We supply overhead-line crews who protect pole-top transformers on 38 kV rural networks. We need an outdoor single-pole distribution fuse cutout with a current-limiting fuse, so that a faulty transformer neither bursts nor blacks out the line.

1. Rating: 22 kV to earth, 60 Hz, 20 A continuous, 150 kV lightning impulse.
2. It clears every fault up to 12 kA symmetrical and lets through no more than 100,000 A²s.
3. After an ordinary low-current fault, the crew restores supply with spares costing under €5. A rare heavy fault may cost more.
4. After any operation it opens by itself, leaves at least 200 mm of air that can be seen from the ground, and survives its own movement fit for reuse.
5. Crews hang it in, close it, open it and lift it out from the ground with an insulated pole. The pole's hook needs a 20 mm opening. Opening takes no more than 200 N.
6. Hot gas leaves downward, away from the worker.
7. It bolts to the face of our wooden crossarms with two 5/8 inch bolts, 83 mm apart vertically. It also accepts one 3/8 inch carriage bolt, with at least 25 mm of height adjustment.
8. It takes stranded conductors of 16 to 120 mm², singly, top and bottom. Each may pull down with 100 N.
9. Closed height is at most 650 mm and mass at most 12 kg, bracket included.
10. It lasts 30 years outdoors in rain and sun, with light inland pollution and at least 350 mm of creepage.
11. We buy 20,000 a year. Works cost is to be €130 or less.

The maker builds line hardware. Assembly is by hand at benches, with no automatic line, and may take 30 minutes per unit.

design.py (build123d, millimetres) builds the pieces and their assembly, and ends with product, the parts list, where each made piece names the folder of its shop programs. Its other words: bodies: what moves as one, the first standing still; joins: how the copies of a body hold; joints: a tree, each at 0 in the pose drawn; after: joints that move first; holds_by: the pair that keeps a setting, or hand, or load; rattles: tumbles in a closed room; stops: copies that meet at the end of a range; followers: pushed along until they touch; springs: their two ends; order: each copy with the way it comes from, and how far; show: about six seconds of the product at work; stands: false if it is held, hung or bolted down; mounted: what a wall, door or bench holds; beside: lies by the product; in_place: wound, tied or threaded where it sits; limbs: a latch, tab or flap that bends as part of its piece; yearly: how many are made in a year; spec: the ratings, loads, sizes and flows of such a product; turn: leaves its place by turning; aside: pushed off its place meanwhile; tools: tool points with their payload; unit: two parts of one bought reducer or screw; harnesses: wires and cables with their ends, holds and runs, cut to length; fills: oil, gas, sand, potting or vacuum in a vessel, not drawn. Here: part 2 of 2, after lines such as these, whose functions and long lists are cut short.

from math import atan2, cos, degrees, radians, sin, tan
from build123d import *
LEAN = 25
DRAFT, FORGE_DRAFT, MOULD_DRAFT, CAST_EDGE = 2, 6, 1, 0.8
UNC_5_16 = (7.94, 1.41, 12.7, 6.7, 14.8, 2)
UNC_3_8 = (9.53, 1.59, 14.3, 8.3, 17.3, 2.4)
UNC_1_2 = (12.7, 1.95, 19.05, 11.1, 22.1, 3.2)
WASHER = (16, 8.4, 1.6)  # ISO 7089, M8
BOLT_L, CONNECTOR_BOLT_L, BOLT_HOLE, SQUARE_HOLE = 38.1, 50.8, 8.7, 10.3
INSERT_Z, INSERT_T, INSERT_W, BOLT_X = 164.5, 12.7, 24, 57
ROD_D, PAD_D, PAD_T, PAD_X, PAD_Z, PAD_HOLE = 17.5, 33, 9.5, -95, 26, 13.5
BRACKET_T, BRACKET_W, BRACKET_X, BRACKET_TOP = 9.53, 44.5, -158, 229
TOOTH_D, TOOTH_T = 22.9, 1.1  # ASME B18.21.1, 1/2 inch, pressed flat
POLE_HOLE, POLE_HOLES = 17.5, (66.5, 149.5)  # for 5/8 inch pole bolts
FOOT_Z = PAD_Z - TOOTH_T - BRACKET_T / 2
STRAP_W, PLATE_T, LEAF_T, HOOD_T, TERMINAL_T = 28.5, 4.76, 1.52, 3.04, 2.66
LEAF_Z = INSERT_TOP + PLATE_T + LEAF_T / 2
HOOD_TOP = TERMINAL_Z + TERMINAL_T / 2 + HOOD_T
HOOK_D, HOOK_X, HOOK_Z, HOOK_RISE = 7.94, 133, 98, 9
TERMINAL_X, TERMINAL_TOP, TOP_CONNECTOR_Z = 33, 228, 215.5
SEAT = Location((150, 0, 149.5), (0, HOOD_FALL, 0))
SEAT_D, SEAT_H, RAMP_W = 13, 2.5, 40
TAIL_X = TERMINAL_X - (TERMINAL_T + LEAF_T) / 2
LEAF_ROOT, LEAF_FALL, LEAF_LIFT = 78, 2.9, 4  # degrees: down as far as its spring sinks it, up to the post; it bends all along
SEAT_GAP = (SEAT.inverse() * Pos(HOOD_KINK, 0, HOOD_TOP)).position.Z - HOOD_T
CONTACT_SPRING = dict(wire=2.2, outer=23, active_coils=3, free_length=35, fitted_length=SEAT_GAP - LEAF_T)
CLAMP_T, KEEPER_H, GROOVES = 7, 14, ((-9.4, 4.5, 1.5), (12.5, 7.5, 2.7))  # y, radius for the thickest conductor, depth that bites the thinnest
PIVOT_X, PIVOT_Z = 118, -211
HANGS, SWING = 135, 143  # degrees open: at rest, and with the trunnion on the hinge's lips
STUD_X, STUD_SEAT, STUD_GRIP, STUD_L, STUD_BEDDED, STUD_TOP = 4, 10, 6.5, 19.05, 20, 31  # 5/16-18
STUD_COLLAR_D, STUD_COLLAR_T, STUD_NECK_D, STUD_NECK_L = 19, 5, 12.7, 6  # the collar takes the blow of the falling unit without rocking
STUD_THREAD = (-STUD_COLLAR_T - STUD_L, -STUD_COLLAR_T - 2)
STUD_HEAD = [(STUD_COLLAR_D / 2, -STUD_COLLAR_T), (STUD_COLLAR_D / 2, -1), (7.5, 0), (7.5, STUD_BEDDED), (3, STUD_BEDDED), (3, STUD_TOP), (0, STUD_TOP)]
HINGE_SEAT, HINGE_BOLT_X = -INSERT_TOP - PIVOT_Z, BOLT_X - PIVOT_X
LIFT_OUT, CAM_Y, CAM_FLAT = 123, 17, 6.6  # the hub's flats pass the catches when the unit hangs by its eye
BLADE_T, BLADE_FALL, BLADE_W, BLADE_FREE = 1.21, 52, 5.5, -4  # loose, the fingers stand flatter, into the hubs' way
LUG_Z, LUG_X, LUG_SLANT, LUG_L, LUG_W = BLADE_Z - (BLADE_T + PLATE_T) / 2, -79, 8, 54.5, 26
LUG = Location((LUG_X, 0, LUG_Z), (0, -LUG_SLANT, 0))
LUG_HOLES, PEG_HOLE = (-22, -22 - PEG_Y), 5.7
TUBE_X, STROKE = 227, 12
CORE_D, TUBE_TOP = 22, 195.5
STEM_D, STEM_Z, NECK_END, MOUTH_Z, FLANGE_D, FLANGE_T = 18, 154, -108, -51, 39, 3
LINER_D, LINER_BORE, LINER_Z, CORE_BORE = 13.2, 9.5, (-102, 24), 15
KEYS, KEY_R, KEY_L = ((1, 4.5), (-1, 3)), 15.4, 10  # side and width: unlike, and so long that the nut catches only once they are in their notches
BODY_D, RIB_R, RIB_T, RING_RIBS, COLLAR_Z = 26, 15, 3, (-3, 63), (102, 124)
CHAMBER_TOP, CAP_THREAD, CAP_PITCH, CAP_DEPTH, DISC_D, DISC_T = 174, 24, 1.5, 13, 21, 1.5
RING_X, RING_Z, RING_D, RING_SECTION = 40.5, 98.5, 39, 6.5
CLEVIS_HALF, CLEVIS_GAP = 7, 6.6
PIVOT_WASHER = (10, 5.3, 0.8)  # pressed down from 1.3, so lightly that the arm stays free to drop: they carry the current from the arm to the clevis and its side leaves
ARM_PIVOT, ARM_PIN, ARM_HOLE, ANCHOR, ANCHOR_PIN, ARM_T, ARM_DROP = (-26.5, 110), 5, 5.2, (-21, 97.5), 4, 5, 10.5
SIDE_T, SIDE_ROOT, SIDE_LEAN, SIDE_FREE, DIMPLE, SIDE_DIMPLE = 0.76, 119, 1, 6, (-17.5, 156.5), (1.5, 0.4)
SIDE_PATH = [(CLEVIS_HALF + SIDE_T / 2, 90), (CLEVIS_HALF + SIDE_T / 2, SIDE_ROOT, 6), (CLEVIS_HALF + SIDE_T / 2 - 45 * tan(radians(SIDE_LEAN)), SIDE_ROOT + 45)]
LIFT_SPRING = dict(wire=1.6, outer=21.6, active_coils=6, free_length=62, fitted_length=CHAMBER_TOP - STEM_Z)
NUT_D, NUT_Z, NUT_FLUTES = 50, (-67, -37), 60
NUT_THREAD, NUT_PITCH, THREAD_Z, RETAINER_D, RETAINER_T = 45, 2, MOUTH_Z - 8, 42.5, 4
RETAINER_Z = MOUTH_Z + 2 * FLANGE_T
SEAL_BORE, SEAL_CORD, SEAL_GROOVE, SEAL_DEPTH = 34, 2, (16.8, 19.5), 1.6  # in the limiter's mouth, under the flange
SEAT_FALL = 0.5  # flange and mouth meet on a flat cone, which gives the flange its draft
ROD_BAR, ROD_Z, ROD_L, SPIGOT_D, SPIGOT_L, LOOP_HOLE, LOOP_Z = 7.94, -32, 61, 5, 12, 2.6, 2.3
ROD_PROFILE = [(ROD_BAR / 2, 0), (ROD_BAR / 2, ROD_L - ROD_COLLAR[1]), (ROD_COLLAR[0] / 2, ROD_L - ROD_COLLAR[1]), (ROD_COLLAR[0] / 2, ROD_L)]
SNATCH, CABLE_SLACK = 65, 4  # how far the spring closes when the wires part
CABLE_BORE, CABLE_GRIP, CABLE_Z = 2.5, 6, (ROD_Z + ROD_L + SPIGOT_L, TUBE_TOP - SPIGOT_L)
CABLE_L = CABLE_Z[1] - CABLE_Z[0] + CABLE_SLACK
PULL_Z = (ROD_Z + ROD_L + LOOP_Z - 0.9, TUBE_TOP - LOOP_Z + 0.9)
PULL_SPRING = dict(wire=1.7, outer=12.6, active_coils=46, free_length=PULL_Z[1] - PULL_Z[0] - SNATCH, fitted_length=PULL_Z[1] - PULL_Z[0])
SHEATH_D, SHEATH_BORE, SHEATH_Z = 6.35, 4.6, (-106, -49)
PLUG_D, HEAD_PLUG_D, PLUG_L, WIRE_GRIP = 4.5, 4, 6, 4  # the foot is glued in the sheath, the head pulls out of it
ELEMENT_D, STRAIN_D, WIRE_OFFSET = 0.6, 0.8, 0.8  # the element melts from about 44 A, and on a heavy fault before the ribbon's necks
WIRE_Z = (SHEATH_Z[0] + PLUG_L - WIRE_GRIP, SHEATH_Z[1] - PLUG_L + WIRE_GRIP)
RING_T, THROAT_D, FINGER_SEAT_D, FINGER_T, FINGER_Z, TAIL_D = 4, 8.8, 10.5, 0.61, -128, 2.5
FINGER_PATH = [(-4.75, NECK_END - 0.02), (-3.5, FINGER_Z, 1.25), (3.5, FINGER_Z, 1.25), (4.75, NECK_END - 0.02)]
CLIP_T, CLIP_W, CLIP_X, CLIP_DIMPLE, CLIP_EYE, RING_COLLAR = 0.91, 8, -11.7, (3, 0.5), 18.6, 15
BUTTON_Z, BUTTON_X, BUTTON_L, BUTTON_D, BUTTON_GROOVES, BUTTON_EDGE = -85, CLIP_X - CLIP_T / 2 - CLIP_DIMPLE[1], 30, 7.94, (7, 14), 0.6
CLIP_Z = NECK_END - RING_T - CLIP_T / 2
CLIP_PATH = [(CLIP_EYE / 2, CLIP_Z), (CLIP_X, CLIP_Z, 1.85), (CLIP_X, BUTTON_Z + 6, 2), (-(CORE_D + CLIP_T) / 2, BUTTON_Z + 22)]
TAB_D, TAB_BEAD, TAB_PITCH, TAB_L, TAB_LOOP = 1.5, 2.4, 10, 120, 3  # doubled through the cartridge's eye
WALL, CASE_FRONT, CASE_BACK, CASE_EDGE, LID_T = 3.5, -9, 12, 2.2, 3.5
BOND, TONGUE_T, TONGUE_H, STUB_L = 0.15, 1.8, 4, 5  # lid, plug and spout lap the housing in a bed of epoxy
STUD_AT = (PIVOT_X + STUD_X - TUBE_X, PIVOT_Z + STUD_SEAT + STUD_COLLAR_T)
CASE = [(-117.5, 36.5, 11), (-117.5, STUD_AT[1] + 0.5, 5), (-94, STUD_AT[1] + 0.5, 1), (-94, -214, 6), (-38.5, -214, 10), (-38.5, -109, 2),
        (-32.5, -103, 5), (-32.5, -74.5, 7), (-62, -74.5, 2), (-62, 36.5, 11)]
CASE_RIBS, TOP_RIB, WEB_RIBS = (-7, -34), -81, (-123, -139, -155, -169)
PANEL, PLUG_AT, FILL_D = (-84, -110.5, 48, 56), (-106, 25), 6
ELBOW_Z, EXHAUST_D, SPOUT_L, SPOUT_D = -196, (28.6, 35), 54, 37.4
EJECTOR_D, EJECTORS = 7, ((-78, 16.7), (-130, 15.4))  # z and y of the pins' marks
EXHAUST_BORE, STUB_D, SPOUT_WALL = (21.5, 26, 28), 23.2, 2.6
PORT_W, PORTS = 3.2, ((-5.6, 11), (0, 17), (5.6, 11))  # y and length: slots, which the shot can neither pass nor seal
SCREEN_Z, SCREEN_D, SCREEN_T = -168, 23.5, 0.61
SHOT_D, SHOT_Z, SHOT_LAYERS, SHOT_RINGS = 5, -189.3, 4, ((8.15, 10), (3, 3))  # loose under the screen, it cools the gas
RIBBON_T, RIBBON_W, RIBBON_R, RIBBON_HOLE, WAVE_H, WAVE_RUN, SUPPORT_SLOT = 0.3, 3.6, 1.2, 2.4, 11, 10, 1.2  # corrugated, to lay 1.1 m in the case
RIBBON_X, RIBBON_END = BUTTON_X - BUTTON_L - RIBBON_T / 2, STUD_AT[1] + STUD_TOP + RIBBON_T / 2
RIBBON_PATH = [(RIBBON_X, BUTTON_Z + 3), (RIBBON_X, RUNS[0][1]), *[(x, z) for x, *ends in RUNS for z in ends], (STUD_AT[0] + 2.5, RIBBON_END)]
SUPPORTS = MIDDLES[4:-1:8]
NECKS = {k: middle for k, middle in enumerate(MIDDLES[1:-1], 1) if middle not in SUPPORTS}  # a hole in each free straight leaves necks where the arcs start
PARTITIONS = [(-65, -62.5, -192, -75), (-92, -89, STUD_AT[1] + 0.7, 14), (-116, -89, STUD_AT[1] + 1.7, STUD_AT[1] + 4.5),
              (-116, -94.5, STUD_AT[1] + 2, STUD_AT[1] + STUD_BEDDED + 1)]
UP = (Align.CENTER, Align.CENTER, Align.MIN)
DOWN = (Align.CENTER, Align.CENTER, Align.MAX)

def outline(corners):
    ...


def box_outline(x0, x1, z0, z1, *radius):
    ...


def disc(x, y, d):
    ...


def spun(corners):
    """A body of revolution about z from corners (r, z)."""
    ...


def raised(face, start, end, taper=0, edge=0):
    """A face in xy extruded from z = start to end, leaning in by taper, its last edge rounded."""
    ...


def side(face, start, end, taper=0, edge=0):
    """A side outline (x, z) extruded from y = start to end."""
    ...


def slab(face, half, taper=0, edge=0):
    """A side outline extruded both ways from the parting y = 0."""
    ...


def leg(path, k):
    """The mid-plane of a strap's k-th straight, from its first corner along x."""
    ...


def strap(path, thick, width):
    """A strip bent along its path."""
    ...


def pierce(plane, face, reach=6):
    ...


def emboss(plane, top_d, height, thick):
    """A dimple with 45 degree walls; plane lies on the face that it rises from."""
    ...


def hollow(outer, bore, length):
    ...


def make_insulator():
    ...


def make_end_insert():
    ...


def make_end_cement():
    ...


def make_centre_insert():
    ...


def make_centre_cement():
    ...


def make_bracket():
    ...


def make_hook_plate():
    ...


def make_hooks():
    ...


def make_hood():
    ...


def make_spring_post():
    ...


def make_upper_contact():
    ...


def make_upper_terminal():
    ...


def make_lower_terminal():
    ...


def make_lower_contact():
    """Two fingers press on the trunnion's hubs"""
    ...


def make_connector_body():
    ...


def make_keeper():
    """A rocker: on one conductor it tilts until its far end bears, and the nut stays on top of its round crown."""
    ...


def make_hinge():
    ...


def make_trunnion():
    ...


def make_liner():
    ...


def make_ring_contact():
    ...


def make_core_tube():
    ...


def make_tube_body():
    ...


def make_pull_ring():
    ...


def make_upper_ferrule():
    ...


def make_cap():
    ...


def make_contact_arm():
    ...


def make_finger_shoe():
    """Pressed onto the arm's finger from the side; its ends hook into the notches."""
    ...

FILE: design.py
def side_leaf_outline():
    with BuildSketch() as sketch:
        for ends in (((ANCHOR, 4.3), (ARM_PIVOT, 6.3)), ((ARM_PIVOT, 6.3), (DIMPLE, 3.3))):
            (a, ra), (b, rb) = ((Vector(p), r) for p, r in ends)
            turn = degrees(atan2(((b - a).length ** 2 - (ra - rb) ** 2) ** 0.5, ra - rb))
            out = [(b - a).normalized().rotate(Axis.Z, t) for t in (turn, -turn)]
            add(outline([tuple(p)[:2] for p in (a + out[0] * ra, a + out[1] * ra, b + out[1] * rb, b + out[0] * rb)]))
            add([disc(a.X, a.Y, 2 * ra), disc(b.X, b.Y, 2 * rb)])
        add([disc(*ARM_PIVOT, ARM_PIN + 0.1), disc(*ANCHOR, ANCHOR_PIN + 0.1)], mode=Mode.SUBTRACT)
    return sketch.face()


def make_side_leaf(way):
    """Bridges from the arm's pivot to the ferrule's fin, beside the arm's own finger; way -1 is the near one."""
    turn = Rot(0, 0, 90 * way)
    with BuildPart() as part:
        add(turn * strap(SIDE_PATH, SIDE_T, 80))
        add(slab(side_leaf_outline(), 2 * CLEVIS_HALF), mode=Mode.INTERSECT)
        emboss(Plane(turn * leg(SIDE_PATH, 1).location * Pos(DIMPLE[1] - SIDE_ROOT, -way * DIMPLE[0], SIDE_T / 2)), *SIDE_DIMPLE, SIDE_T)
    return part.part


def make_contact_clip():
    with BuildPart() as part:  # bowed: it stands on its root and its tip, and presses the button between them
        add(strap(CLIP_PATH, CLIP_T, CLIP_W))
        add(raised(disc(0, 0, CLIP_EYE - 0.2), CLIP_Z - CLIP_T / 2, CLIP_Z + CLIP_T / 2))
        pierce(Plane.XY.offset(CLIP_Z), disc(0, 0, RING_COLLAR + 0.1), 1)
        emboss(leg(CLIP_PATH, 1).shift_origin((CLIP_X, 0, BUTTON_Z)).offset(CLIP_T / 2), *CLIP_DIMPLE, CLIP_T)
    return part.part


def make_collar_nut():
    bottom, top = NUT_Z
    lip, r, slope = RETAINER_Z + RETAINER_T, NUT_D / 2, tan(radians(0.6))
    with BuildPart() as part:
        add(spun([(NUT_THREAD / 2, THREAD_Z), (NUT_THREAD / 2 + 0.2, THREAD_Z), (NUT_THREAD / 2 + 0.35, bottom), (r + 0.3, bottom), (r + 0.3 - (top - bottom) * slope, top, 1.5), (FLANGE_D / 2 + 0.4, top), (FLANGE_D / 2 + 0.3, lip),
                  (RETAINER_D / 2 + 0.1, lip), (RETAINER_D / 2 + 0.2, MOUTH_Z + 1), (NUT_THREAD / 2, MOUTH_Z + 1)]))
        with PolarLocations(r + 0.55, NUT_FLUTES):
            add(raised(disc(0, 0, 1.5), bottom + 2, top, -0.6), mode=Mode.SUBTRACT)
    return part.part


def make_retainer():
    """One half of the ring that the collar nut bears on."""
    with BuildPart() as part:
        with BuildSketch():
            Circle(RETAINER_D / 2)
            Circle(BODY_D / 2 + 0.15, mode=Mode.SUBTRACT)
            Rectangle(RIB_T + 0.9, 2 * RIB_R + 0.4, mode=Mode.SUBTRACT)  # the body's ribs key it
            Rectangle(2 * RIB_R + 0.4, RIB_T + 0.2, mode=Mode.SUBTRACT)
            split(bisect_by=Plane.ZX.offset(0.1))
        extrude(amount=RETAINER_T)
        draft(part.faces().sort_by(Axis.Z)[1:-1], Plane.XY, MOULD_DRAFT)
    return part.part


# ---- Spring, rod and cartridge
def make_spring(sizes):
    return hollow(sizes["outer"], sizes["outer"] - 2 * sizes["wire"], sizes["fitted_length"])


def spigot():
    """The cable is soldered into its end; the spring's loop goes through the cross hole"""
    with BuildPart() as part:
        add(spun([(0, 0), (SPIGOT_D / 2, 0), (SPIGOT_D / 2, SPIGOT_L), (CABLE_BORE / 2, SPIGOT_L), (CABLE_BORE / 2, SPIGOT_L - CABLE_GRIP), (0, SPIGOT_L - CABLE_GRIP - 0.3 * CABLE_BORE)]))
        pierce(Plane.YZ, disc(0, LOOP_Z, LOOP_HOLE))
    return part.part


def make_spring_ferrule():
    with BuildPart() as part:
        Cylinder(DISC_D / 2, DISC_T, align=UP)
        add(Rot(180, 0, 0) * spigot())
    return part.part


def make_rod():
    with BuildPart() as part:  # M4 for the cartridge, knurled outside it
        add(spun([(0, 11), (1.65, 10), (1.65, 8), (2, 8), (2, 0), *ROD_PROFILE, (0, ROD_L)]))
        add(Pos(0, 0, ROD_L) * spigot())
    return part.part


def wire_holes(start, end):
    return [raised(disc(-WIRE_OFFSET, 0, ELEMENT_D), start, end), raised(disc(WIRE_OFFSET, 0, STRAIN_D), start, end)]


CARTRIDGE_HEAD = ROD_Z - SHEATH_Z[1]


def make_cartridge_head():
    r, h = ROD_BAR / 2, CARTRIDGE_HEAD
    with BuildPart() as part:  # M4 stud, on a knurled collar
        add(spun([(0, -PLUG_L), (HEAD_PLUG_D / 2, -PLUG_L), (HEAD_PLUG_D / 2, 0), (r, 0), (r, h), (1.5, h), (1.5, h + 1.5), (2, h + 1.5), (2, h + 6), (1.5, h + 6.5), (0, h + 6.5)]))
        add(wire_holes(-PLUG_L, WIRE_GRIP - PLUG_L), mode=Mode.SUBTRACT)
    return part.part


FOOT_L = SHEATH_Z[0] + PLUG_L - FINGER_Z - FINGER_T / 2


def cartridge_foot(tail):
    with BuildPart() as part:
        add(spun([(0, FOOT_L), (PLUG_D / 2, FOOT_L), (PLUG_D / 2, 0), (TAIL_D / 2, 0), (TAIL_D / 2, -FINGER_T), *tail]))
        add(wire_holes(FOOT_L - WIRE_GRIP, FOOT_L), mode=Mode.SUBTRACT)
    return part.part


def make_cartridge_foot():
    return cartridge_foot([(2.1, -FINGER_T), (1.6, -FINGER_T - 0.8), (0, -FINGER_T - 0.8)])


def make_wire(d):
    with BuildPart() as part:
        Cylinder(d / 2, WIRE_Z[1] - WIRE_Z[0], align=UP)
    return part.part


def make_sheath():
    return hollow(SHEATH_D, SHEATH_BORE, SHEATH_Z[1] - SHEATH_Z[0])


EYE_PATH = [(-2.2, FINGER_Z), (3.5, FINGER_Z, 1.25), (3.5, FINGER_Z - 9.5)]
EYE_HOLE = (3.5, 0, FINGER_Z - 6.5, 2.6)
FINGER_W, EYE_W = 3, 4.2


def make_finger_contact():
    """Two legs seat in the ring contact; the pull tab goes through the eye."""
    with BuildPart() as part:
        add(strap(FINGER_PATH, FINGER_T, FINGER_W))
        add(Rot(0, 0, 90) * strap(EYE_PATH, FINGER_T, EYE_W))
        pierce(Plane.XY.offset(FINGER_Z), disc(0, 0, TAIL_D + 0.1), 1)
        pierce(Plane((0, EYE_HOLE[0], EYE_HOLE[2]), z_dir=(0, 1, 0)), disc(0, 0, EYE_HOLE[3]), 1)
    return part.part


# ---- Limiter
def case_outline(inset):
    return Face(outline(CASE).outer_wire().offset_2d(-inset))


def make_button_terminal():
    with BuildPart() as part:  # the grooves seal it in the moulding
        Cylinder(BUTTON_D / 2, BUTTON_L, align=UP)
        chamfer(part.edges().sort_by(Axis.Z)[0], BUTTON_EDGE)
        add([Pos(0, 0, z) * hollow(2 * BUTTON_D, BUTTON_D - 2, 3) for z in BUTTON_GROOVES], mode=Mode.SUBTRACT)
    return part.part


def make_stud():
    """A wide collar seats on the trunnion, a neck and a knurled head anchor it, a post keeps the ribbon's joint off the plastic"""
    with BuildPart() as part:
        Cylinder(UNC_5_16[0] / 2, STUD_COLLAR_T + STUD_L, align=DOWN)
        add(spun([(0, -STUD_COLLAR_T), *STUD_HEAD]))
        add(hollow(STUD_COLLAR_D, STUD_NECK_D, STUD_NECK_L), mode=Mode.SUBTRACT)
    return part.part


BUTTON_PLACE = Location((BUTTON_X, 0, BUTTON_Z), (0, -90, 0))
STUD_PLACE = Pos(STUD_AT[0], 0, STUD_AT[1])
MITRE = Location((0, 0, ELBOW_Z), (0, -LEAN / 2, 0))
SPOUT = Location((0, 0, ELBOW_Z), (0, -LEAN, 0))


def exhaust_bore():
    """The chamber with its screen ledge, its outlet ports and a mouth that matches the tube's flange"""
    low, middle, high = EXHAUST_BORE
    rim = MOUTH_Z - SEAT_FALL * (FLANGE_D - high - 0.6) / (FLANGE_D - CORE_D)
    with BuildPart() as part:
        add(spun([(0, ELBOW_Z - 5), (low / 2, ELBOW_Z - 5), (SCREEN_D / 2 - 0.9, SCREEN_Z), (SCREEN_D / 2 - 0.2, SCREEN_Z), (SCREEN_D / 2 - 0.2, SCREEN_Z + 2),
                  (middle / 2, CLIP_Z - 3), (high / 2, rim - 0.6), (high / 2 + 0.3, rim), (FLANGE_D / 2, MOUTH_Z), (0, MOUTH_Z)]))
        split(bisect_by=Plane(MITRE).offset(2))
        add([raised(box_outline(1 - length / 2, 1 + length / 2, y - PORT_W / 2, y + PORT_W / 2, 1.2), ELBOW_Z + 6, ELBOW_Z - 2 * STUB_L, 0.6) for y, length in PORTS])
        add(slab(box_outline(-high, BUTTON_X, ELBOW_Z, BUTTON_Z), high), mode=Mode.SUBTRACT)  # a flat, so that the core draws past the button
        for way, width in KEYS:
            add(raised(box_outline(-width / 2 - 0.3, width / 2 + 0.3, *sorted((0, way * (KEY_R + 0.4))), 1), MOUTH_Z, MOUTH_Z - KEY_L - 0.3, 0.6))
    return part.part


def partition_outlines(spare):
    return [box_outline(x0 - spare, x1 + spare, z0 - spare, z1 + spare) for x0, x1, z0, z1 in PARTITIONS]


def partitions(spare=0):
    """Bonded into grooves of the lid, they keep the arcs of the ribbon's legs apart, and the last two bed the stud"""
    return [side(face, CASE_BACK - WALL, CASE_FRONT, 0.6) for face in partition_outlines(spare)]


def make_limiter_housing():
    floor = CASE_BACK - WALL
    with BuildPart() as part:
        add(spun([(0, ELBOW_Z - 5), (EXHAUST_D[0] / 2 - 0.1, ELBOW_Z - 5), (EXHAUST_D[1] / 2, NUT_Z[0]), (EXHAUST_D[1] / 2, THREAD_Z - 0.4), (NUT_THREAD / 2, THREAD_Z), (NUT_THREAD / 2, MOUTH_Z), (0, MOUTH_Z)]))
        split(bisect_by=Plane(MITRE))
        with BuildPart(mode=Mode.PRIVATE) as stub:  # locates the spout
            add(SPOUT * raised(disc(0, 0, STUB_D), -2 * STUB_L, 2 * STUB_L))
            split(bisect_by=Plane(MITRE).offset(-STUB_L))
            split(bisect_by=Plane(MITRE), keep=Keep.BOTTOM)
        add(stub.part)
        add([side(disc(0, z, EJECTOR_D), -y, -NUT_D / 2) for z, y in EJECTORS], mode=Mode.SUBTRACT)
        add([side(outline(CASE), 0, CASE_FRONT, MOULD_DRAFT), side(outline(CASE), 0, CASE_BACK, MOULD_DRAFT, CASE_EDGE)])
        add(slab(box_outline(-39, -12, -108, -77), 7.5, MOULD_DRAFT))
        add(side(box_outline(-32, -16.9, -105, BUTTON_Z - 6.2, 1.5), 7.5, -4, MOULD_DRAFT), mode=Mode.SUBTRACT)
        add(slab(outline([(-39, -106), (-39, -181), (-28, -179, 12), (-12, -190), (-12, -106)]), 1.7, MOULD_DRAFT))
        for z in WEB_RIBS:
            add(slab(box_outline(-39, -12, z - 1.2, z + 1.2), 4, MOULD_DRAFT))
        for rib in [box_outline(-63, -59.5, z - 1.2, z + 1.2, 0.8) for z in CASE_RIBS] + [box_outline(TOP_RIB - 2, TOP_RIB + 2, 35, 39, 0.8)]:
            add([side(rib, 0, y, MOULD_DRAFT) for y in (CASE_FRONT + 3, CASE_BACK - CASE_EDGE)])
        add(side(case_outline(WALL), CASE_FRONT, floor, MOULD_DRAFT, 1), mode=Mode.SUBTRACT)
        add(partitions())
        for x in (STUD_AT[0] - 8.2, STUD_AT[0] + 7.4):  # two slots core the stud's bed
            add(side(box_outline(x - 1.4, x + 1.4, STUD_AT[1] + 3, STUD_AT[1] + STUD_BEDDED - 3, 1), CASE_BACK, 6.8, MOULD_DRAFT), mode=Mode.SUBTRACT)
        for x, z in SUPPORTS:  # the ribbon stands in their slots
            add(side(box_outline(x - 2.6, x + 2.6, z - 1.2, z + 1.2), floor, -RIBBON_W / 2, MOULD_DRAFT))
            add(side(box_outline(x - SUPPORT_SLOT / 2, x + SUPPORT_SLOT / 2, z - 2, z + 2), -RIBBON_W / 2, RIBBON_W / 2, MOULD_DRAFT), mode=Mode.SUBTRACT)
        add(exhaust_bore(), mode=Mode.SUBTRACT)
        add(Pos(0, 0, MOUTH_Z - SEAL_DEPTH) * hollow(2 * SEAL_GROOVE[1], 2 * SEAL_GROOVE[0], SEAL_DEPTH), mode=Mode.SUBTRACT)
        add([BUTTON_PLACE * make_button_terminal(), STUD_PLACE * make_stud()], mode=Mode.SUBTRACT)
    return part.part


def make_lid():
    x, z, wide, high = PANEL
    face, tongue = CASE_FRONT - LID_T, (CASE_FRONT, CASE_FRONT + TONGUE_H, MOULD_DRAFT)
    with BuildPart() as part:
        add(side(case_outline(WALL + BOND), *tongue))  # a tongue round each chamber laps its walls and partitions
        add(side(case_outline(WALL + BOND + TONGUE_T), *tongue[:2], -MOULD_DRAFT), mode=Mode.SUBTRACT)
        add([side(face & case_outline(WALL + 1), *tongue) for face in partition_outlines(BOND + TONGUE_T)])
        add(partitions(BOND), mode=Mode.SUBTRACT)
        add(side(case_outline(-0.4), CASE_FRONT, face, MOULD_DRAFT, CASE_EDGE))
        add([side(box_outline(x - 1.5, x + 1.5, z - 1.2, z + 1.2), CASE_FRONT, -RIBBON_W / 2 - 0.3, MOULD_DRAFT) for x, z in SUPPORTS])  # shut the supports' slots
        add(side(box_outline(x - wide / 2, x + wide / 2, z - high / 2, z + high / 2), face, face + 0.5, 30), mode=Mode.SUBTRACT)
        add(Plane.XZ * Pos(*PLUG_AT, -face) * plug(FILL_D / 2), mode=Mode.SUBTRACT)
    return part.part


def plug(r):
    return spun([(0, 0), (r + 1, 0), (r + 0.9, -1.2), (r, -1.2), (r - 0.1, -LID_T), (0, -LID_T)])


def make_fill_plug():
    with BuildPart() as part:
        add(plug(FILL_D / 2 - BOND))
    return part.part


def make_spout():
    top, mouth = EXHAUST_D[0] / 2, SPOUT_D / 2
    with BuildPart() as part:
        add(spun([(STUB_D / 2 + BOND + 0.07, 5), (top - (mouth - top) * 5 / SPOUT_L, 5), (mouth, -SPOUT_L), (mouth - SPOUT_WALL, -SPOUT_L), (STUB_D / 2 + BOND - 0.07, -STUB_L - 4)]))
        split(bisect_by=Plane(SPOUT.inverse() * MITRE), keep=Keep.BOTTOM)
    return part.part


def make_screen():
    with BuildPart() as part:
        Cylinder(SCREEN_D / 2, SCREEN_T, align=UP)
        with Locations((0, 0), *PolarLocations(4.4, 6), *PolarLocations(8.4, 12, 15)):
            Cylinder(1.4, SCREEN_T, align=UP, mode=Mode.SUBTRACT)
        with PolarLocations(SCREEN_D / 2, 12):  # the teeth between these notches barb it in its seat
            Cylinder(1.6, SCREEN_T, align=UP, mode=Mode.SUBTRACT)
    return part.part


def make_ribbon():
    with BuildPart() as part:
        with BuildLine(Plane.XZ):
            FilletPolyline(*RIBBON_PATH, radius=RIBBON_R)
        with BuildSketch(Plane((RIBBON_X, 0, RIBBON_PATH[0][1]))):
            Rectangle(RIBBON_T, RIBBON_W)
        sweep()
        with Locations(*[leg(RIBBON_PATH, k).shift_origin((x, 0, z)) for k, (x, z) in NECKS.items()]):
            Cylinder(RIBBON_HOLE / 2, 1, mode=Mode.SUBTRACT)
    return part.part


# ---- Bought hardware
def hexagon(flats, height):
    with BuildPart() as part:
        with BuildSketch():
            RegularPolygon(flats / 2, 6, major_radius=False)
        extrude(amount=height)
        add(spun([(0, 0), (flats / 2, 0), (flats * 0.6, flats * 0.06), (flats * 0.6, height - flats * 0.06), (flats / 2, height), (0, height)]), mode=Mode.INTERSECT)
    return part.part


def make_nut(size):
    with BuildPart() as part:
        add(hexagon(*size[2:4]))
        Cylinder(size[0] / 2, size[3], align=UP, mode=Mode.SUBTRACT)
    return part.part


def make_hex_bolt():
    with BuildPart() as part:
        add(hexagon(UNC_5_16[2], 5.2))
        Cylinder(UNC_5_16[0] / 2, BOLT_L, align=DOWN)
        chamfer(part.edges().sort_by(Axis.Z)[0], 0.8)
    return part.part


def make_carriage_bolt(size, length):
    d = size[0]
    rim, height = 1.08 * d, 0.5 * d
    dome = (rim**2 + height**2) / (2 * height)
    with BuildPart() as part:
        with Locations((0, 0, height - dome)):
            Sphere(dome)
        split(bisect_by=Plane.XY)
        Box(d, d, 0.55 * d, align=DOWN)
        Cylinder(d / 2 - 0.001, length, align=DOWN)
        chamfer(part.edges().sort_by(Axis.Z)[0], 1)
    return part.part


def make_lock_washer(size):
    with BuildPart() as part:
        add(hollow(size[4], size[0] + 0.3, size[5]))
        with Locations(Location((size[4] / 2, 0, size[5] / 2), (30, 0, 0))):
            Box(size[4] / 2, 0.5, 4 * size[5], mode=Mode.SUBTRACT)
    return part.part


def make_tooth_washer():
    with BuildPart() as part:
        add(hollow(TOOTH_D, 13.2, TOOTH_T))
        with PolarLocations(TOOTH_D / 2, 12):
            Box(5, 2.8, TOOTH_T, align=UP, mode=Mode.SUBTRACT)
    return part.part


RIVET_GRIP = 2 * (CLEVIS_HALF + SIDE_T)


def make_rivet(d):
    rim, height = 0.875 * d, 0.6 * d
    dome = (rim**2 + height**2) / (2 * height)
    with BuildPart() as part:
        with Locations((0, 0, height - dome)):
            Sphere(dome)
        split(bisect_by=Plane.XY)
        mirror(about=Plane.XY.offset(-RIVET_GRIP / 2))
        Cylinder(d / 2, RIVET_GRIP, align=DOWN)
    return part.part


def make_pull_tab():
    """A beaded tie draws the cartridge's fingers through the ring contact, and is then pulled out of the eye"""
    with BuildPart() as part:
        with BuildLine():
            Line((TAB_L, TAB_LOOP), (0, TAB_LOOP))
            ThreePointArc((0, TAB_LOOP), (-TAB_LOOP, 0), (0, -TAB_LOOP))
            Line((0, -TAB_LOOP), (TAB_L, -TAB_LOOP))
        with BuildSketch(Plane.YZ * Pos(TAB_LOOP, 0, TAB_L)):
            Circle(TAB_D / 2)
        sweep()
        with Locations((TAB_L / 2, 0)), GridLocations(TAB_PITCH, 2 * TAB_LOOP, TAB_L // TAB_PITCH, 2):
            Sphere(TAB_BEAD / 2, rotation=(0, 90, 0))
    return part.part


def make_shot():
    with BuildPart() as part:
        Sphere(SHOT_D / 2)
    return part.part


def make_seal():
    with BuildPart() as part:
        Torus((SEAL_BORE + SEAL_CORD) / 2, SEAL_CORD / 2)
    return part.part


POLE = Pos(0, 0, TUBE_X * sin(radians(LEAN)) - ELBOW_Z * cos(radians(LEAN)) + SPOUT_L)
MOUNT = POLE * Rot(0, LEAN, 0)
PIVOT = MOUNT * Pos(PIVOT_X, 0, PIVOT_Z)
TUBE = MOUNT * Pos(TUBE_X, 0, 0)
FLIP = Rot(180, 0, 0)
ENDS = [MOUNT, MOUNT * FLIP]
CONNECTORS = [MOUNT * Pos(TAIL_X - LEAF_T / 2, 0, TOP_CONNECTOR_Z) * Rot(0, -90, 0) * Rot(0, 0, 180),
              PIVOT * LUG * Pos(-PLATE_T / 2 - BLADE_T, 0, LUG_HOLES[0]) * Rot(0, -90, 0) * Rot(0, 0, 90)]  # the load lead leaves sideways, clear of the falling unit
CONNECTOR_GRIPS = [LEAF_T + TERMINAL_T, BLADE_T + PLATE_T]
BOLT_SEATS = [MOUNT * Pos(BOLT_X, 0, HOOD_TOP), PIVOT * Pos(HINGE_BOLT_X, 0, LUG_Z - PLATE_T / 2) * FLIP]
SMALL_NUTS = [MOUNT * Pos(BOLT_X, 0, INSERT_Z) * FLIP, MOUNT * Pos(BOLT_X, 0, -INSERT_Z), PIVOT * Pos(STUD_X, 0, STUD_SEAT - STUD_GRIP) * FLIP]
SHOT = [TUBE * Pos(0, 0, SHOT_Z + k * (SHOT_D + 0.1)) * place for k in range(SHOT_LAYERS) for ring in SHOT_RINGS for place in PolarLocations(*ring)]
SHOTS = [f"Shot-{k + 1}" for k in range(len(SHOT))]
RIVETS = [TUBE * Pos(x, -RIVET_GRIP / 2, z) * Rot(90, 0, 0) for x, z in (ARM_PIVOT, ANCHOR)]

if __name__ == "__main__":
    end_insert, end_cement, retainer, hex_bolt = make_end_insert(), make_end_cement(), make_retainer(), make_hex_bolt()
    connector_body, keeper, connector_bolt, shot = make_connector_body(), make_keeper(), make_carriage_bolt(UNC_3_8, CONNECTOR_BOLT_L), make_shot()
    assembly = Compound(children=[
        MOUNT * make_insulator(),  # Insulator-1
        *[end * Pos(0, 0, INSERT_Z + INSERT_T / 2) * end_insert for end in ENDS],  # End insert
        *[end * end_cement for end in ENDS],  # End cement
        POLE * make_centre_insert(),  # Centre insert-1
        MOUNT * make_centre_cement(),  # Centre cement-1
        POLE * make_bracket(),  # Bracket-1
        POLE * Pos(PAD_X, 0, FOOT_Z - BRACKET_T / 2) * FLIP * make_carriage_bolt(UNC_1_2, BOLT_L),  # Bracket bolt-1
        POLE * Pos(PAD_X, 0, PAD_Z - TOOTH_T) * make_tooth_washer(),  # Tooth washer-1
        POLE * Pos(PAD_X, 0, PAD_Z + PAD_T) * make_lock_washer(UNC_1_2),  # Bracket washer-1
        POLE * Pos(PAD_X, 0, PAD_Z + PAD_T + UNC_1_2[5]) * make_nut(UNC_1_2),  # Bracket nut-1
        MOUNT * make_hook_plate(),  # Hook plate-1
        MOUNT * Pos(HOOK_X, 0, HOOK_Z) * Rot(0, -HOOK_RISE, 0) * make_hooks(),  # Hooks-1
        MOUNT * make_upper_contact(),  # Upper contact-1
        MOUNT * SEAT * Pos(0, 0, LEAF_T) * make_spring(CONTACT_SPRING),  # Contact spring-1
        MOUNT * make_hood(),  # Hood-1
        MOUNT * SEAT * Pos(0, 0, SEAT_GAP) * make_spring_post(),  # Spring post-1
        MOUNT * make_upper_terminal(),  # Upper terminal-1
        PIVOT * make_hinge(),  # Hinge-1
        PIVOT * make_lower_contact(),  # Lower contact-1
        PIVOT * make_lower_terminal(),  # Lower terminal-1
        *[place * hollow(*WASHER) for place in BOLT_SEATS],  # Plain washer
        *[place * Pos(0, 0, WASHER[2]) * hex_bolt for place in BOLT_SEATS],  # Hex bolt
        *[place * make_lock_washer(UNC_5_16) for place in SMALL_NUTS],  # Lock washer
        *[place * Pos(0, 0, UNC_5_16[5]) * make_nut(UNC_5_16) for place in SMALL_NUTS[:2]],  # Hex nut
        SMALL_NUTS[2] * Pos(0, 0, UNC_5_16[5]) * make_nut(UNC_5_16),  # Stud nut-1
        *[place * connector_body for place in CONNECTORS],  # Connector body
        *[place * Pos(0, 0, CLAMP_T) * keeper for place in CONNECTORS],  # Keeper
        *[place * Pos(0, 0, -grip) * FLIP * connector_bolt for place, grip in zip(CONNECTORS, CONNECTOR_GRIPS)],  # Connector bolt
        *[place * Pos(0, 0, CLAMP_T + KEEPER_H) * make_lock_washer(UNC_3_8) for place in CONNECTORS],  # Connector washer
        *[place * Pos(0, 0, CLAMP_T + KEEPER_H + UNC_3_8[5]) * make_nut(UNC_3_8) for place in CONNECTORS],  # Connector nut
        PIVOT * make_trunnion(),  # Trunnion-1
        TUBE * make_limiter_housing(),  # Limiter housing-1
        TUBE * BUTTON_PLACE * make_button_terminal(),  # Button terminal-1
        TUBE * STUD_PLACE * make_stud(),  # Stud-1
        TUBE * make_ribbon(),  # Ribbon-1
        TUBE * make_lid(),  # Lid-1
        TUBE * Pos(PLUG_AT[0], CASE_FRONT - LID_T, PLUG_AT[1]) * Rot(90, 0, 0) * make_fill_plug(),  # Fill plug-1
        TUBE * SPOUT * make_spout(),  # Spout-1
        *[place * shot for place in SHOT],  # Shot
        TUBE * Pos(0, 0, SCREEN_Z) * make_screen(),  # Screen-1
        TUBE * Pos(0, 0, MOUTH_Z - SEAL_DEPTH / 2) * make_seal(),  # Ring seal-1
        TUBE * make_core_tube(),  # Core tube-1
        TUBE * Pos(0, 0, LINER_Z[0]) * make_liner(),  # Liner-1
        TUBE * Pos(0, 0, NECK_END) * make_ring_contact(),  # Ring contact-1
        TUBE * make_tube_body(),  # Tube body-1
        TUBE * make_contact_clip(),  # Contact clip-1
        TUBE * make_collar_nut(),  # Collar nut-1
        *[TUBE * Pos(0, 0, RETAINER_Z) * Rot(0, 0, turn) * retainer for turn in (0, 180)],  # Retainer
        TUBE * make_pull_ring(),  # Pull ring-1
        TUBE * Pos(0, 0, STEM_Z) * make_spring(LIFT_SPRING),  # Lift spring-1
        TUBE * make_upper_ferrule(),  # Upper ferrule-1
        TUBE * make_contact_arm(),  # Contact arm-1
        TUBE * make_finger_shoe(),  # Finger shoe-1
        *[TUBE * Pos(ARM_PIVOT[0], way * ARM_T / 2, ARM_PIVOT[1]) * Rot(-90 * way, 0, 0) * hollow(*PIVOT_WASHER) for way in (-1, 1)],  # Pivot washer
        TUBE * make_side_leaf(-1),  # Near side leaf-1
        TUBE * make_side_leaf(1),  # Far side leaf-1
        RIVETS[0] * make_rivet(ARM_PIN),  # Pivot rivet-1
        RIVETS[1] * make_rivet(ANCHOR_PIN),  # Anchor rivet-1
        TUBE * Pos(0, 0, TUBE_TOP + DISC_T) * make_cap(),  # Cap-1
        TUBE * Pos(0, 0, TUBE_TOP) * make_spring_ferrule(),  # Spring ferrule-1
        TUBE * Pos(0, 0, PULL_Z[0]) * make_spring(PULL_SPRING),  # Extension spring-1
        TUBE * Pos(0, 0, ROD_Z) * make_rod(),  # Rod-1
        TUBE * Pos(0, 0, SHEATH_Z[1]) * make_cartridge_head(),  # Cartridge head-1
        TUBE * Pos(-WIRE_OFFSET, 0, WIRE_Z[0]) * make_wire(ELEMENT_D),  # Fusible element-1
        TUBE * Pos(WIRE_OFFSET, 0, WIRE_Z[0]) * make_wire(STRAIN_D),  # Strain wire-1
        TUBE * Pos(0, 0, SHEATH_Z[0]) * make_sheath(),  # Sheath-1
        TUBE * Pos(0, 0, FINGER_Z + FINGER_T / 2) * make_cartridge_foot(),  # Cartridge foot-1
        TUBE * make_finger_contact(),  # Finger contact-1
        Location((58, 82, TAB_BEAD / 2), (0, 0, 129)) * make_pull_tab(),  # Pull tab-1
    ])


def at(place, x=0, y=0, z=0):
    return list((place * Pos(x, y, z)).position)


def along(place, x=0, y=0, z=0):
    return list((place * Pos(x, y, z)).position - place.position)


def made(name, material, finish, **more):
    return {name: {"folder": name.lower().replace(" ", "_"), "material": material, "finish": finish, **more}}


def thread(male, d, pitch, start, end):
    return {"male": male, "d": d, "pitch": pitch, "from": [0, 0, start], "to": [0, 0, end]}


def put(copy, *moves):
    """A step of assembly; moves are ways and lengths in turn, from the copy's place outward."""
    path = [[v * length for v in way] for way, length in zip(moves[::2], moves[1::2])]
    return {"put": [copy], "path": path} if path else {"put": [copy]}


def group(name, *steps):
    return {"group": name, "steps": list(steps)}


def connector(k):
    place = CONNECTORS[k - 1]
    return [put(f"Connector bolt-{k}", along(place, z=-1), 55), *[put(f"{name}-{k}", along(place, z=1), 55) for name in ("Connector body", "Keeper", "Connector washer", "Connector nut")]]


def hardware(name, sold_as, grams, *threads):
    return {name: {"bought": sold_as, "material": "zinc steel", "finish": "zinc steel", "grams": grams, "threads": list(threads)}}


STEEL, STRONG_STEEL, STAINLESS = "mild steel S235", "structural steel S355", "stainless steel 304"
SPRING_STRIP, FINGER_STRIP, RESIN, GREY = "phosphor bronze", "beryllium copper", "PBT-GF30 V0", "#b4b7b3 plastic"
CASTING = "bronze CuAl10"
OUT, BACK, NEAR, FAR, TOP, BOTTOM = (along(MOUNT, *way) for way in ((1, 0, 0), (-1, 0, 0), (0, -1, 0), (0, 1, 0), (0, 0, 1), (0, 0, -1)))

product = {
    "name": "Drop-out fuse limiter in a porcelain cutout mounting",
    "yearly": 20000,
    "pieces": {
        **made("Insulator", "porcelain", "#bfc0bc glaze"),
        **made("End insert", STEEL, "zinc steel"),
        **made("Centre insert", STRONG_STEEL, "zinc steel"),
        **made("End cement", "cement", "#6b6e78 paint"),
        **made("Centre cement", "cement", "#6b6e78 paint"),
        **made("Bracket", STEEL, "zinc steel"),
        **made("Hook plate", STRONG_STEEL, "zinc steel"),
        **made("Hooks", STRONG_STEEL, "zinc steel"),
        **made("Hood", "steel DC01", "zinc steel"),
        **made("Spring post", "cold-heading steel C10C", "zinc steel", set=True),
        **made("Upper terminal", STEEL, "zinc steel"),
        **made("Lower terminal", STEEL, "zinc steel"),
        **made("Upper contact", SPRING_STRIP, "bronze"),
        **made("Lower contact", SPRING_STRIP, "bronze"),
        **made("Contact spring", STAINLESS, "stainless steel"),
        **made("Connector body", CASTING, "tin"),
        **made("Keeper", CASTING, "tin"),
        **made("Hinge", CASTING, "brass"),
        **made("Trunnion", CASTING, "silver"),
        **made("Limiter housing", RESIN, GREY, threads=[thread(True, NUT_THREAD, NUT_PITCH, THREAD_Z, MOUTH_Z)]),
        **made("Button terminal", "brass C360", "silver"),
        **made("Stud", "brass C260", "tin", threads=[thread(True, *UNC_5_16[:2], *STUD_THREAD)]),
        **made("Ribbon", "fine silver", "silver"),
        **made("Lid", RESIN, GREY),
        **made("Fill plug", RESIN, GREY),
        **made("Spout", RESIN, GREY),
        **made("Screen", STAINLESS, "stainless steel", flexible=True),
        **made("Core tube", RESIN, "black plastic"),
        **made("Liner", "insulation winding", "#b9a37e plastic"),  # like the sheath, vulcanised fibre that gives off gas in the arc
        **made("Ring contact", "brass C260", "silver", set=True),
        **made("Tube body", RESIN, GREY),
        **made("Contact clip", SPRING_STRIP, "silver"),
        **made("Collar nut", RESIN, GREY, threads=[thread(False, NUT_THREAD, NUT_PITCH, THREAD_Z, MOUTH_Z + 1)]),
        **made("Retainer", RESIN, "black plastic"),
        **made("Pull ring", CASTING, "brass"),
        **made("Lift spring", STAINLESS, "stainless steel"),
        **made("Upper ferrule", CASTING, "brass", threads=[thread(True, CAP_THREAD, CAP_PITCH, 181, TUBE_TOP)]),
        **made("Contact arm", CASTING, "bronze"),
        **made("Finger shoe", STAINLESS, "stainless steel"),
        **made("Near side leaf", SPRING_STRIP, "bronze", flexible=True),
        **made("Far side leaf", SPRING_STRIP, "bronze", flexible=True),
        **made("Cap", "brass C360", "brass", threads=[thread(False, CAP_THREAD, CAP_PITCH, -CAP_DEPTH, -3)]),
        **made("Spring ferrule", "brass C360", "brass"),
        **made("Extension spring", STAINLESS, "stainless steel"),
        **made("Rod", "brass C260", "brass", threads=[thread(False, 4, 0.7, 0, 8)]),
        **made("Cartridge head", "brass C260", "tin", threads=[thread(True, 4, 0.7, CARTRIDGE_HEAD + 1.5, CARTRIDGE_HEAD + 6.5)]),
        **made("Fusible element", "fine silver", "silver"),
        **made("Strain wire", "nichrome", "stainless steel"),
        **made("Sheath", "insulation winding", "#3a3a3a plastic"),
        **made("Cartridge foot", "brass C260", "tin", set=True),
        **made("Finger contact", FINGER_STRIP, "silver", flexible=True),  # mill-hardened strip
        **hardware("Bracket bolt", "carriage bolt 1/2-13 x 1 1/2, ASME B18.5, galvanised", 52, thread(True, *UNC_1_2[:2], -BOLT_L, -8)),
        **hardware("Bracket nut", "hex nut 1/2-13, galvanised", 17, thread(False, *UNC_1_2[:2], 0, UNC_1_2[3])),
        **hardware("Bracket washer", "spring lock washer 1/2, galvanised", 6),
        **hardware("Tooth washer", "external-tooth lock washer 1/2, galvanised", 2),
        **hardware("Hex bolt", "hex bolt 5/16-18 x 1 1/2, galvanised", 19, thread(True, *UNC_5_16[:2], -BOLT_L, -15.9)),
        **hardware("Hex nut", "hex nut 5/16-18, galvanised", 5, thread(False, *UNC_5_16[:2], 0, UNC_5_16[3])),
        **hardware("Lock washer", "spring lock washer 5/16, galvanised", 2),
        **hardware("Connector bolt", "carriage bolt 3/8-16 x 2, ASME B18.5, galvanised", 34, thread(True, *UNC_3_8[:2], -CONNECTOR_BOLT_L, -7)),
        **hardware("Connector nut", "hex nut 3/8-16, galvanised", 7, thread(False, *UNC_3_8[:2], 0, UNC_3_8[3])),
        **hardware("Connector washer", "spring lock washer 3/8, galvanised", 3),
        "Stud nut": {"bought": "hex nut 5/16-18 class 2B, stainless", "material": STAINLESS, "finish": "stainless steel", "grams": 5, "threads": [thread(False, *UNC_5_16[:2], 0, UNC_5_16[3])]},
        "Pivot rivet": {"bought": f"RIVET {ARM_PIN}x{RIVET_GRIP:g}", "finish": "stainless steel"},  # orbital-riveted, so that the clevis stays open
        "Anchor rivet": {"bought": f"RIVET {ANCHOR_PIN}x{RIVET_GRIP:g}", "finish": "stainless steel"},
        "Pivot washer": {"bought": "curved spring washer 5.3 x 10 x 0.2, 1.3 high, beryllium copper, silvered", "material": FINGER_STRIP, "finish": "silver", "grams": 0.2},
        "Shot": {"bought": f"copper shot {SHOT_D} mm", "material": "copper", "finish": "copper", "grams": 0.6, "rattles": True},
        "Plain washer": {"bought": "ISO7089 M8"},
        "Pull tab": {"bought": "beaded tie 250 x 2.4, nylon", "material": "PA6", "finish": "#c0281e plastic", "grams": 0.6},
        "Ring seal": {"bought": f"ORING {SEAL_BORE}x{SEAL_CORD}", "material": "rubber EPDM"},
    },

    "bodies": {
        "mounting": ["Insulator-1"],
        "unit": [f"{name}-1" for name in (
            "Trunnion", "Limiter housing", "Button terminal", "Stud", "Ribbon", "Lid", "Fill plug", "Spout", "Screen", "Ring seal", "Core tube", "Liner", "Ring contact",
            "Tube body", "Contact clip", "Collar nut", "Retainer", "Pull ring", "Lift spring", "Near side leaf", "Far side leaf", "Pivot rivet", "Anchor rivet",
            "Fusible element", "Strain wire", "Sheath", "Cartridge foot", "Finger contact", "Pivot washer")] + ["Retainer-2", "Pivot washer-2", "Lock washer-3", "Stud nut-1", *SHOTS],
        "ferrule": ["Upper ferrule-1", "Cap-1", "Spring ferrule-1", "Extension spring-1"],
        "rod": ["Rod-1", "Cartridge head-1"],
        "arm": ["Contact arm-1", "Finger shoe-1"],
    },
    "joins": [
        *[[cement, other, "glue"] for cement, insert in (("End cement-1", "End insert-1"), ("End cement-2", "End insert-2"), ("Centre cement-1", "Centre insert-1"))
          for other in (insert, "Insulator-1")],  # sulphur cement, poured hot, that keys as much as it bonds
        ["Hooks-1", "Hook plate-1", "weld"],  # MIG, before galvanising
        ["Spring post-1", "Hood-1", "stake"],
        ["Limiter housing-1", "Button terminal-1", "overmould"], ["Limiter housing-1", "Stud-1", "overmould"],
        ["Ribbon-1", "Button terminal-1", "solder"], ["Ribbon-1", "Stud-1", "solder"],
        ["Lid-1", "Limiter housing-1", "glue"], ["Fill plug-1", "Lid-1", "glue"], ["Spout-1", "Limiter housing-1", "glue"],  # epoxy, on plasma-treated faces
        ["Screen-1", "Limiter housing-1", "press"],
        ["Core tube-1", "Liner-1", "overmould"], ["Core tube-1", "Ring contact-1", "overmould"], ["Tube body-1", "Core tube-1", "overmould"],
        ["Ring contact-1", "Contact clip-1", "stake"],
        *[[f"Retainer-{k}", "Tube body-1", "glue"] for k in (1, 2)],  # epoxy on flange and ribs, so that ring and nut stay on the tube; the nut only presses on it
        ["Pull ring-1", "Core tube-1", "glue"],
        ["Finger shoe-1", "Contact arm-1", "press"],
        *[[wire, end, "crimp"] for wire in ("Fusible element-1", "Strain wire-1") for end in ("Cartridge head-1", "Cartridge foot-1")],
        ["Sheath-1", "Cartridge foot-1", "glue"],
        ["Cartridge foot-1", "Finger contact-1", "stake"],
        ["Finger contact-1", "Ring contact-1", "snap"],
    ],
    "joints": [
        # The unit also opens unblown, when a pull of 80 N on the ring lifts the leaf; open, it hangs freely
        {"name": "swing", "type": "hinge", "on": "mounting", "moves": "unit", "at": at(PIVOT), "axis": [0, 1, 0], "range": [0, SWING],
         "after": {"snatch": SNATCH, "release": STROKE}, "holds_by": ["Upper contact-1", "Contact arm-1"]},
        # The wires hold the rod down, and through its spring the ferrule, until the current melts them; the rod then also rises with the ferrule
        {"name": "snatch", "type": "slide", "on": "unit", "moves": "rod", "at": at(TUBE, z=ROD_Z), "axis": TOP, "range": [0, SNATCH], "holds_by": "load"},
        {"name": "release", "type": "slide", "on": "unit", "moves": "ferrule", "at": at(TUBE, z=STEM_Z), "axis": TOP, "range": [0, STROKE], "after": {"snatch": SNATCH}, "holds_by": "load"},
        {"name": "drop", "type": "hinge", "on": "unit", "moves": "arm", "at": at(TUBE, ARM_PIVOT[0], 0, ARM_PIVOT[1]), "axis": [0, -1, 0], "range": [0, ARM_DROP]},
    ],
    "stops": [
        {"joint": "swing", "at": 0, "between": ["Tube body-1", "Hooks-1"]},
        {"joint": "swing", "at": SWING, "between": ["Trunnion-1", "Hinge-1"]},
        {"joint": "drop", "at": ARM_DROP, "between": ["Contact arm-1", "Tube body-1"]},
        {"joint": "release", "at": 0, "between": ["Spring ferrule-1", "Core tube-1"]},
        {"joint": "release", "at": STROKE, "between": ["Upper ferrule-1", "Pull ring-1"]},
    ],
    "limbs": [{"name": "leaf", "of": "Upper contact-1", "box": [[LEAF_ROOT, -RAMP_W, 140], [200, RAMP_W, 190]],
               "at": at(MOUNT, LEAF_ROOT, 0, LEAF_Z), "axis": [0, -1, 0], "range": [-LEAF_FALL, LEAF_LIFT]}],
    "followers": [
        {"joint": "drop", "between": ["Finger shoe-1", "Upper ferrule-1"], "toward": 1},
        {"joint": "leaf", "between": ["leaf", "Contact arm-1"], "toward": -1},
    ],
    "springs": [
        {"copy": "Contact spring-1", "from": ["mounting", at(MOUNT * SEAT, z=SEAT_GAP)], "to": ["leaf", at(MOUNT * SEAT, z=LEAF_T)]},
        {"copy": "Lift spring-1", "from": ["unit", at(TUBE, z=STEM_Z)], "to": ["ferrule", at(TUBE, z=CHAMBER_TOP)]},
        {"copy": "Extension spring-1", "from": ["rod", at(TUBE, z=PULL_Z[0])], "to": ["ferrule", at(TUBE, z=PULL_Z[1])]},
    ],
    "harnesses": [{
        "name": "Spring cable", "after": "Spring ferrule-1",
        "ends": {"rod": {"on": "Rod-1", "by": "solder", "at": at(TUBE, z=CABLE_Z[0]), "out": TOP},
                 "cap": {"on": "Spring ferrule-1", "by": "solder", "at": at(TUBE, z=CABLE_Z[1]), "out": BOTTOM}},
        "runs": [["rod", CABLE_L, "cap"]],
        "wires": [["L", "rod.1", "cap.1", "2.5 mm2 PTFE", 20]]}],
    "fills": [{"in": "Limiter housing-1", "of": "quartz sand", "litres": 0.23}],  # shaken into the open case as it lies flat, and topped up through the bonded lid
    "order": [
        put("Insulator-1"),
        put("End insert-1", OUT, 90), put("End insert-2", OUT, 90), put("Centre insert-1", BACK, 60),
        *[{"put": [cement], "in_place": "poured"} for cement in ("End cement-1", "End cement-2", "Centre cement-1")],
        group("hooks", put("Hook plate-1"), put("Hooks-1", BOTTOM, 20, OUT, 60)), put("@hooks", TOP, 20, OUT, 100),
        put("Upper contact-1", TOP, 60), put("Upper terminal-1", TOP, 60), put("Contact spring-1", along(MOUNT * SEAT, z=1), 40),
        group("hood", put("Hood-1"), put("Spring post-1", along(MOUNT * SEAT, z=-1), 30)), put("@hood", along(MOUNT * SEAT, z=1), 70),
        put("Lock washer-1", NEAR, 80), put("Hex nut-1", NEAR, 80), put("Plain washer-1", TOP, 60), put("Hex bolt-1", TOP, 60), *connector(1),
        group("lower lead", put("Lower contact-1"), put("Lower terminal-1", along(PIVOT * LUG, 0.1, 0, -1), 80), *connector(2)),
        put("Hinge-1", BOTTOM, 40), put("@lower lead", BOTTOM, 80),
        put("Lock washer-2", NEAR, 80), put("Hex nut-2", NEAR, 80), put("Plain washer-2", NEAR, 60), put("Hex bolt-2", BOTTOM, 39, NEAR, 60),
        put("Tooth washer-1", [0, -1, 0], 40), put("Bracket-1", [0, -1, 0], 60), put("Bracket bolt-1", [0, 0, -1], 45),
        put("Bracket washer-1", [0, 0, 1], 25), put("Bracket nut-1", [0, 0, 1], 25),
        group("cartridge",
              put("Cartridge foot-1"), put("Fusible element-1", TOP, 10), put("Strain wire-1", TOP, 10), put("Cartridge head-1", TOP, 15),
              put("Sheath-1", BOTTOM, 90), put("Finger contact-1", BOTTOM, 30), put("Rod-1", TOP, 15), put("Extension spring-1", TOP, 15), put("Spring ferrule-1", TOP, 15)),
        group("arm", put("Contact arm-1"), put("Finger shoe-1", NEAR, 20)),
        group("latch", put("Upper ferrule-1"), put("@arm", BOTTOM, 40), put("Pivot washer-1", NEAR, 20), put("Pivot washer-2", FAR, 20), put("Pull ring-1", OUT, 60)),
        group("tube",  # core tube, tube body and limiter housing are moulded round what comes before them, not slid on
              put("Liner-1"), put("Ring contact-1", BOTTOM, 10), put("Core tube-1", TOP, 320), put("Tube body-1", TOP, 260), put("Contact clip-1", BOTTOM, 55), put("Collar nut-1", BOTTOM, 90),
              {**put("Retainer-1", FAR, 40), "aside": {"Collar nut-1": along(MOUNT, z=35)}}, {**put("Retainer-2", NEAR, 40), "aside": {"Collar nut-1": along(MOUNT, z=35)}},
              put("Lift spring-1", TOP, 50), put("@latch", TOP, 130),
              put("Near side leaf-1", NEAR, 20), put("Far side leaf-1", FAR, 20), put("Pivot rivet-1", NEAR, 30), put("Anchor rivet-1", NEAR, 30),
              put("@cartridge", TOP, 340), put("Cap-1", TOP, 20)),  # capped first, then drawn home by the pull tab
        group("unit",
              {"put": ["Button terminal-1", "Stud-1"]}, put("Limiter housing-1", FAR, 40), put("Ribbon-1", NEAR, 30), put("Lid-1", NEAR, 20), put("Fill plug-1", NEAR, 15),
              put("Spout-1", [0, 0, -1], 20), *[put(ball, TOP, 150) for ball in SHOTS], put("Screen-1", TOP, 130), put("Ring seal-1", TOP, 10),
              put("Trunnion-1", BOTTOM, 40), put("Lock washer-3", BOTTOM, 25), put("Stud nut-1", BOTTOM, 25), put("@tube", TOP, 90)),
        {**put("@unit", along(MOUNT, 1 / 32, 0, 1), 32, along(MOUNT, 2 / 3, 0, 1), 9, OUT, 250), "turn": {"at": at(PIVOT), "axis": [0, 1, 0], "angle": LIFT_OUT}},
        put("Pull tab-1", [0, 1, 0], 20),
    ],
    "show": [
        {"move": {"snatch": SNATCH, "release": STROKE}, "seconds": 0.7},  # the cartridge has parted
        {"move": {"swing": SWING}, "seconds": 1.5},
        {"move": {"swing": HANGS}, "seconds": 0.4},
        {"move": {"snatch": 0, "release": 0}, "seconds": 1},  # reloaded
        {"move": {"swing": 0}, "seconds": 2.5},
    ],
    "spec": {
        "volts": 22000, "amps": 20, "hz": 60, "ka": 12, "bil_kv": 150, "watts_lost": 13, "cooling": "AN", "grams": 10250, "hot": {"Fusible element-1": 110, "Strain wire-1": 80},
        "mates": [["Bracket-1", f"holes {POLE_HOLES[1] - POLE_HOLES[0]:g}"], *[[f"Connector body-{k}", "parallel groove, 13 to 127 mm2"] for k in (1, 2)]],
        "swap": {"pull": TOP, "grip": "Trunnion-1", "release": "swing", "live": True, "tools": True},  # by hookstick
        "loads": [{"on": "Pull ring-1", "newtons": 200, "way": OUT, "at": at(TUBE, RING_X + RING_D / 2, 0, RING_Z)},
                  {"on": "Connector body-1", "newtons": 100, "way": [0, 0, -1]}],
    },
    "stands": False,
    "mounted": ["Bracket-1"],
    "beside": ["Pull tab-1"],  # taken off after loading
}
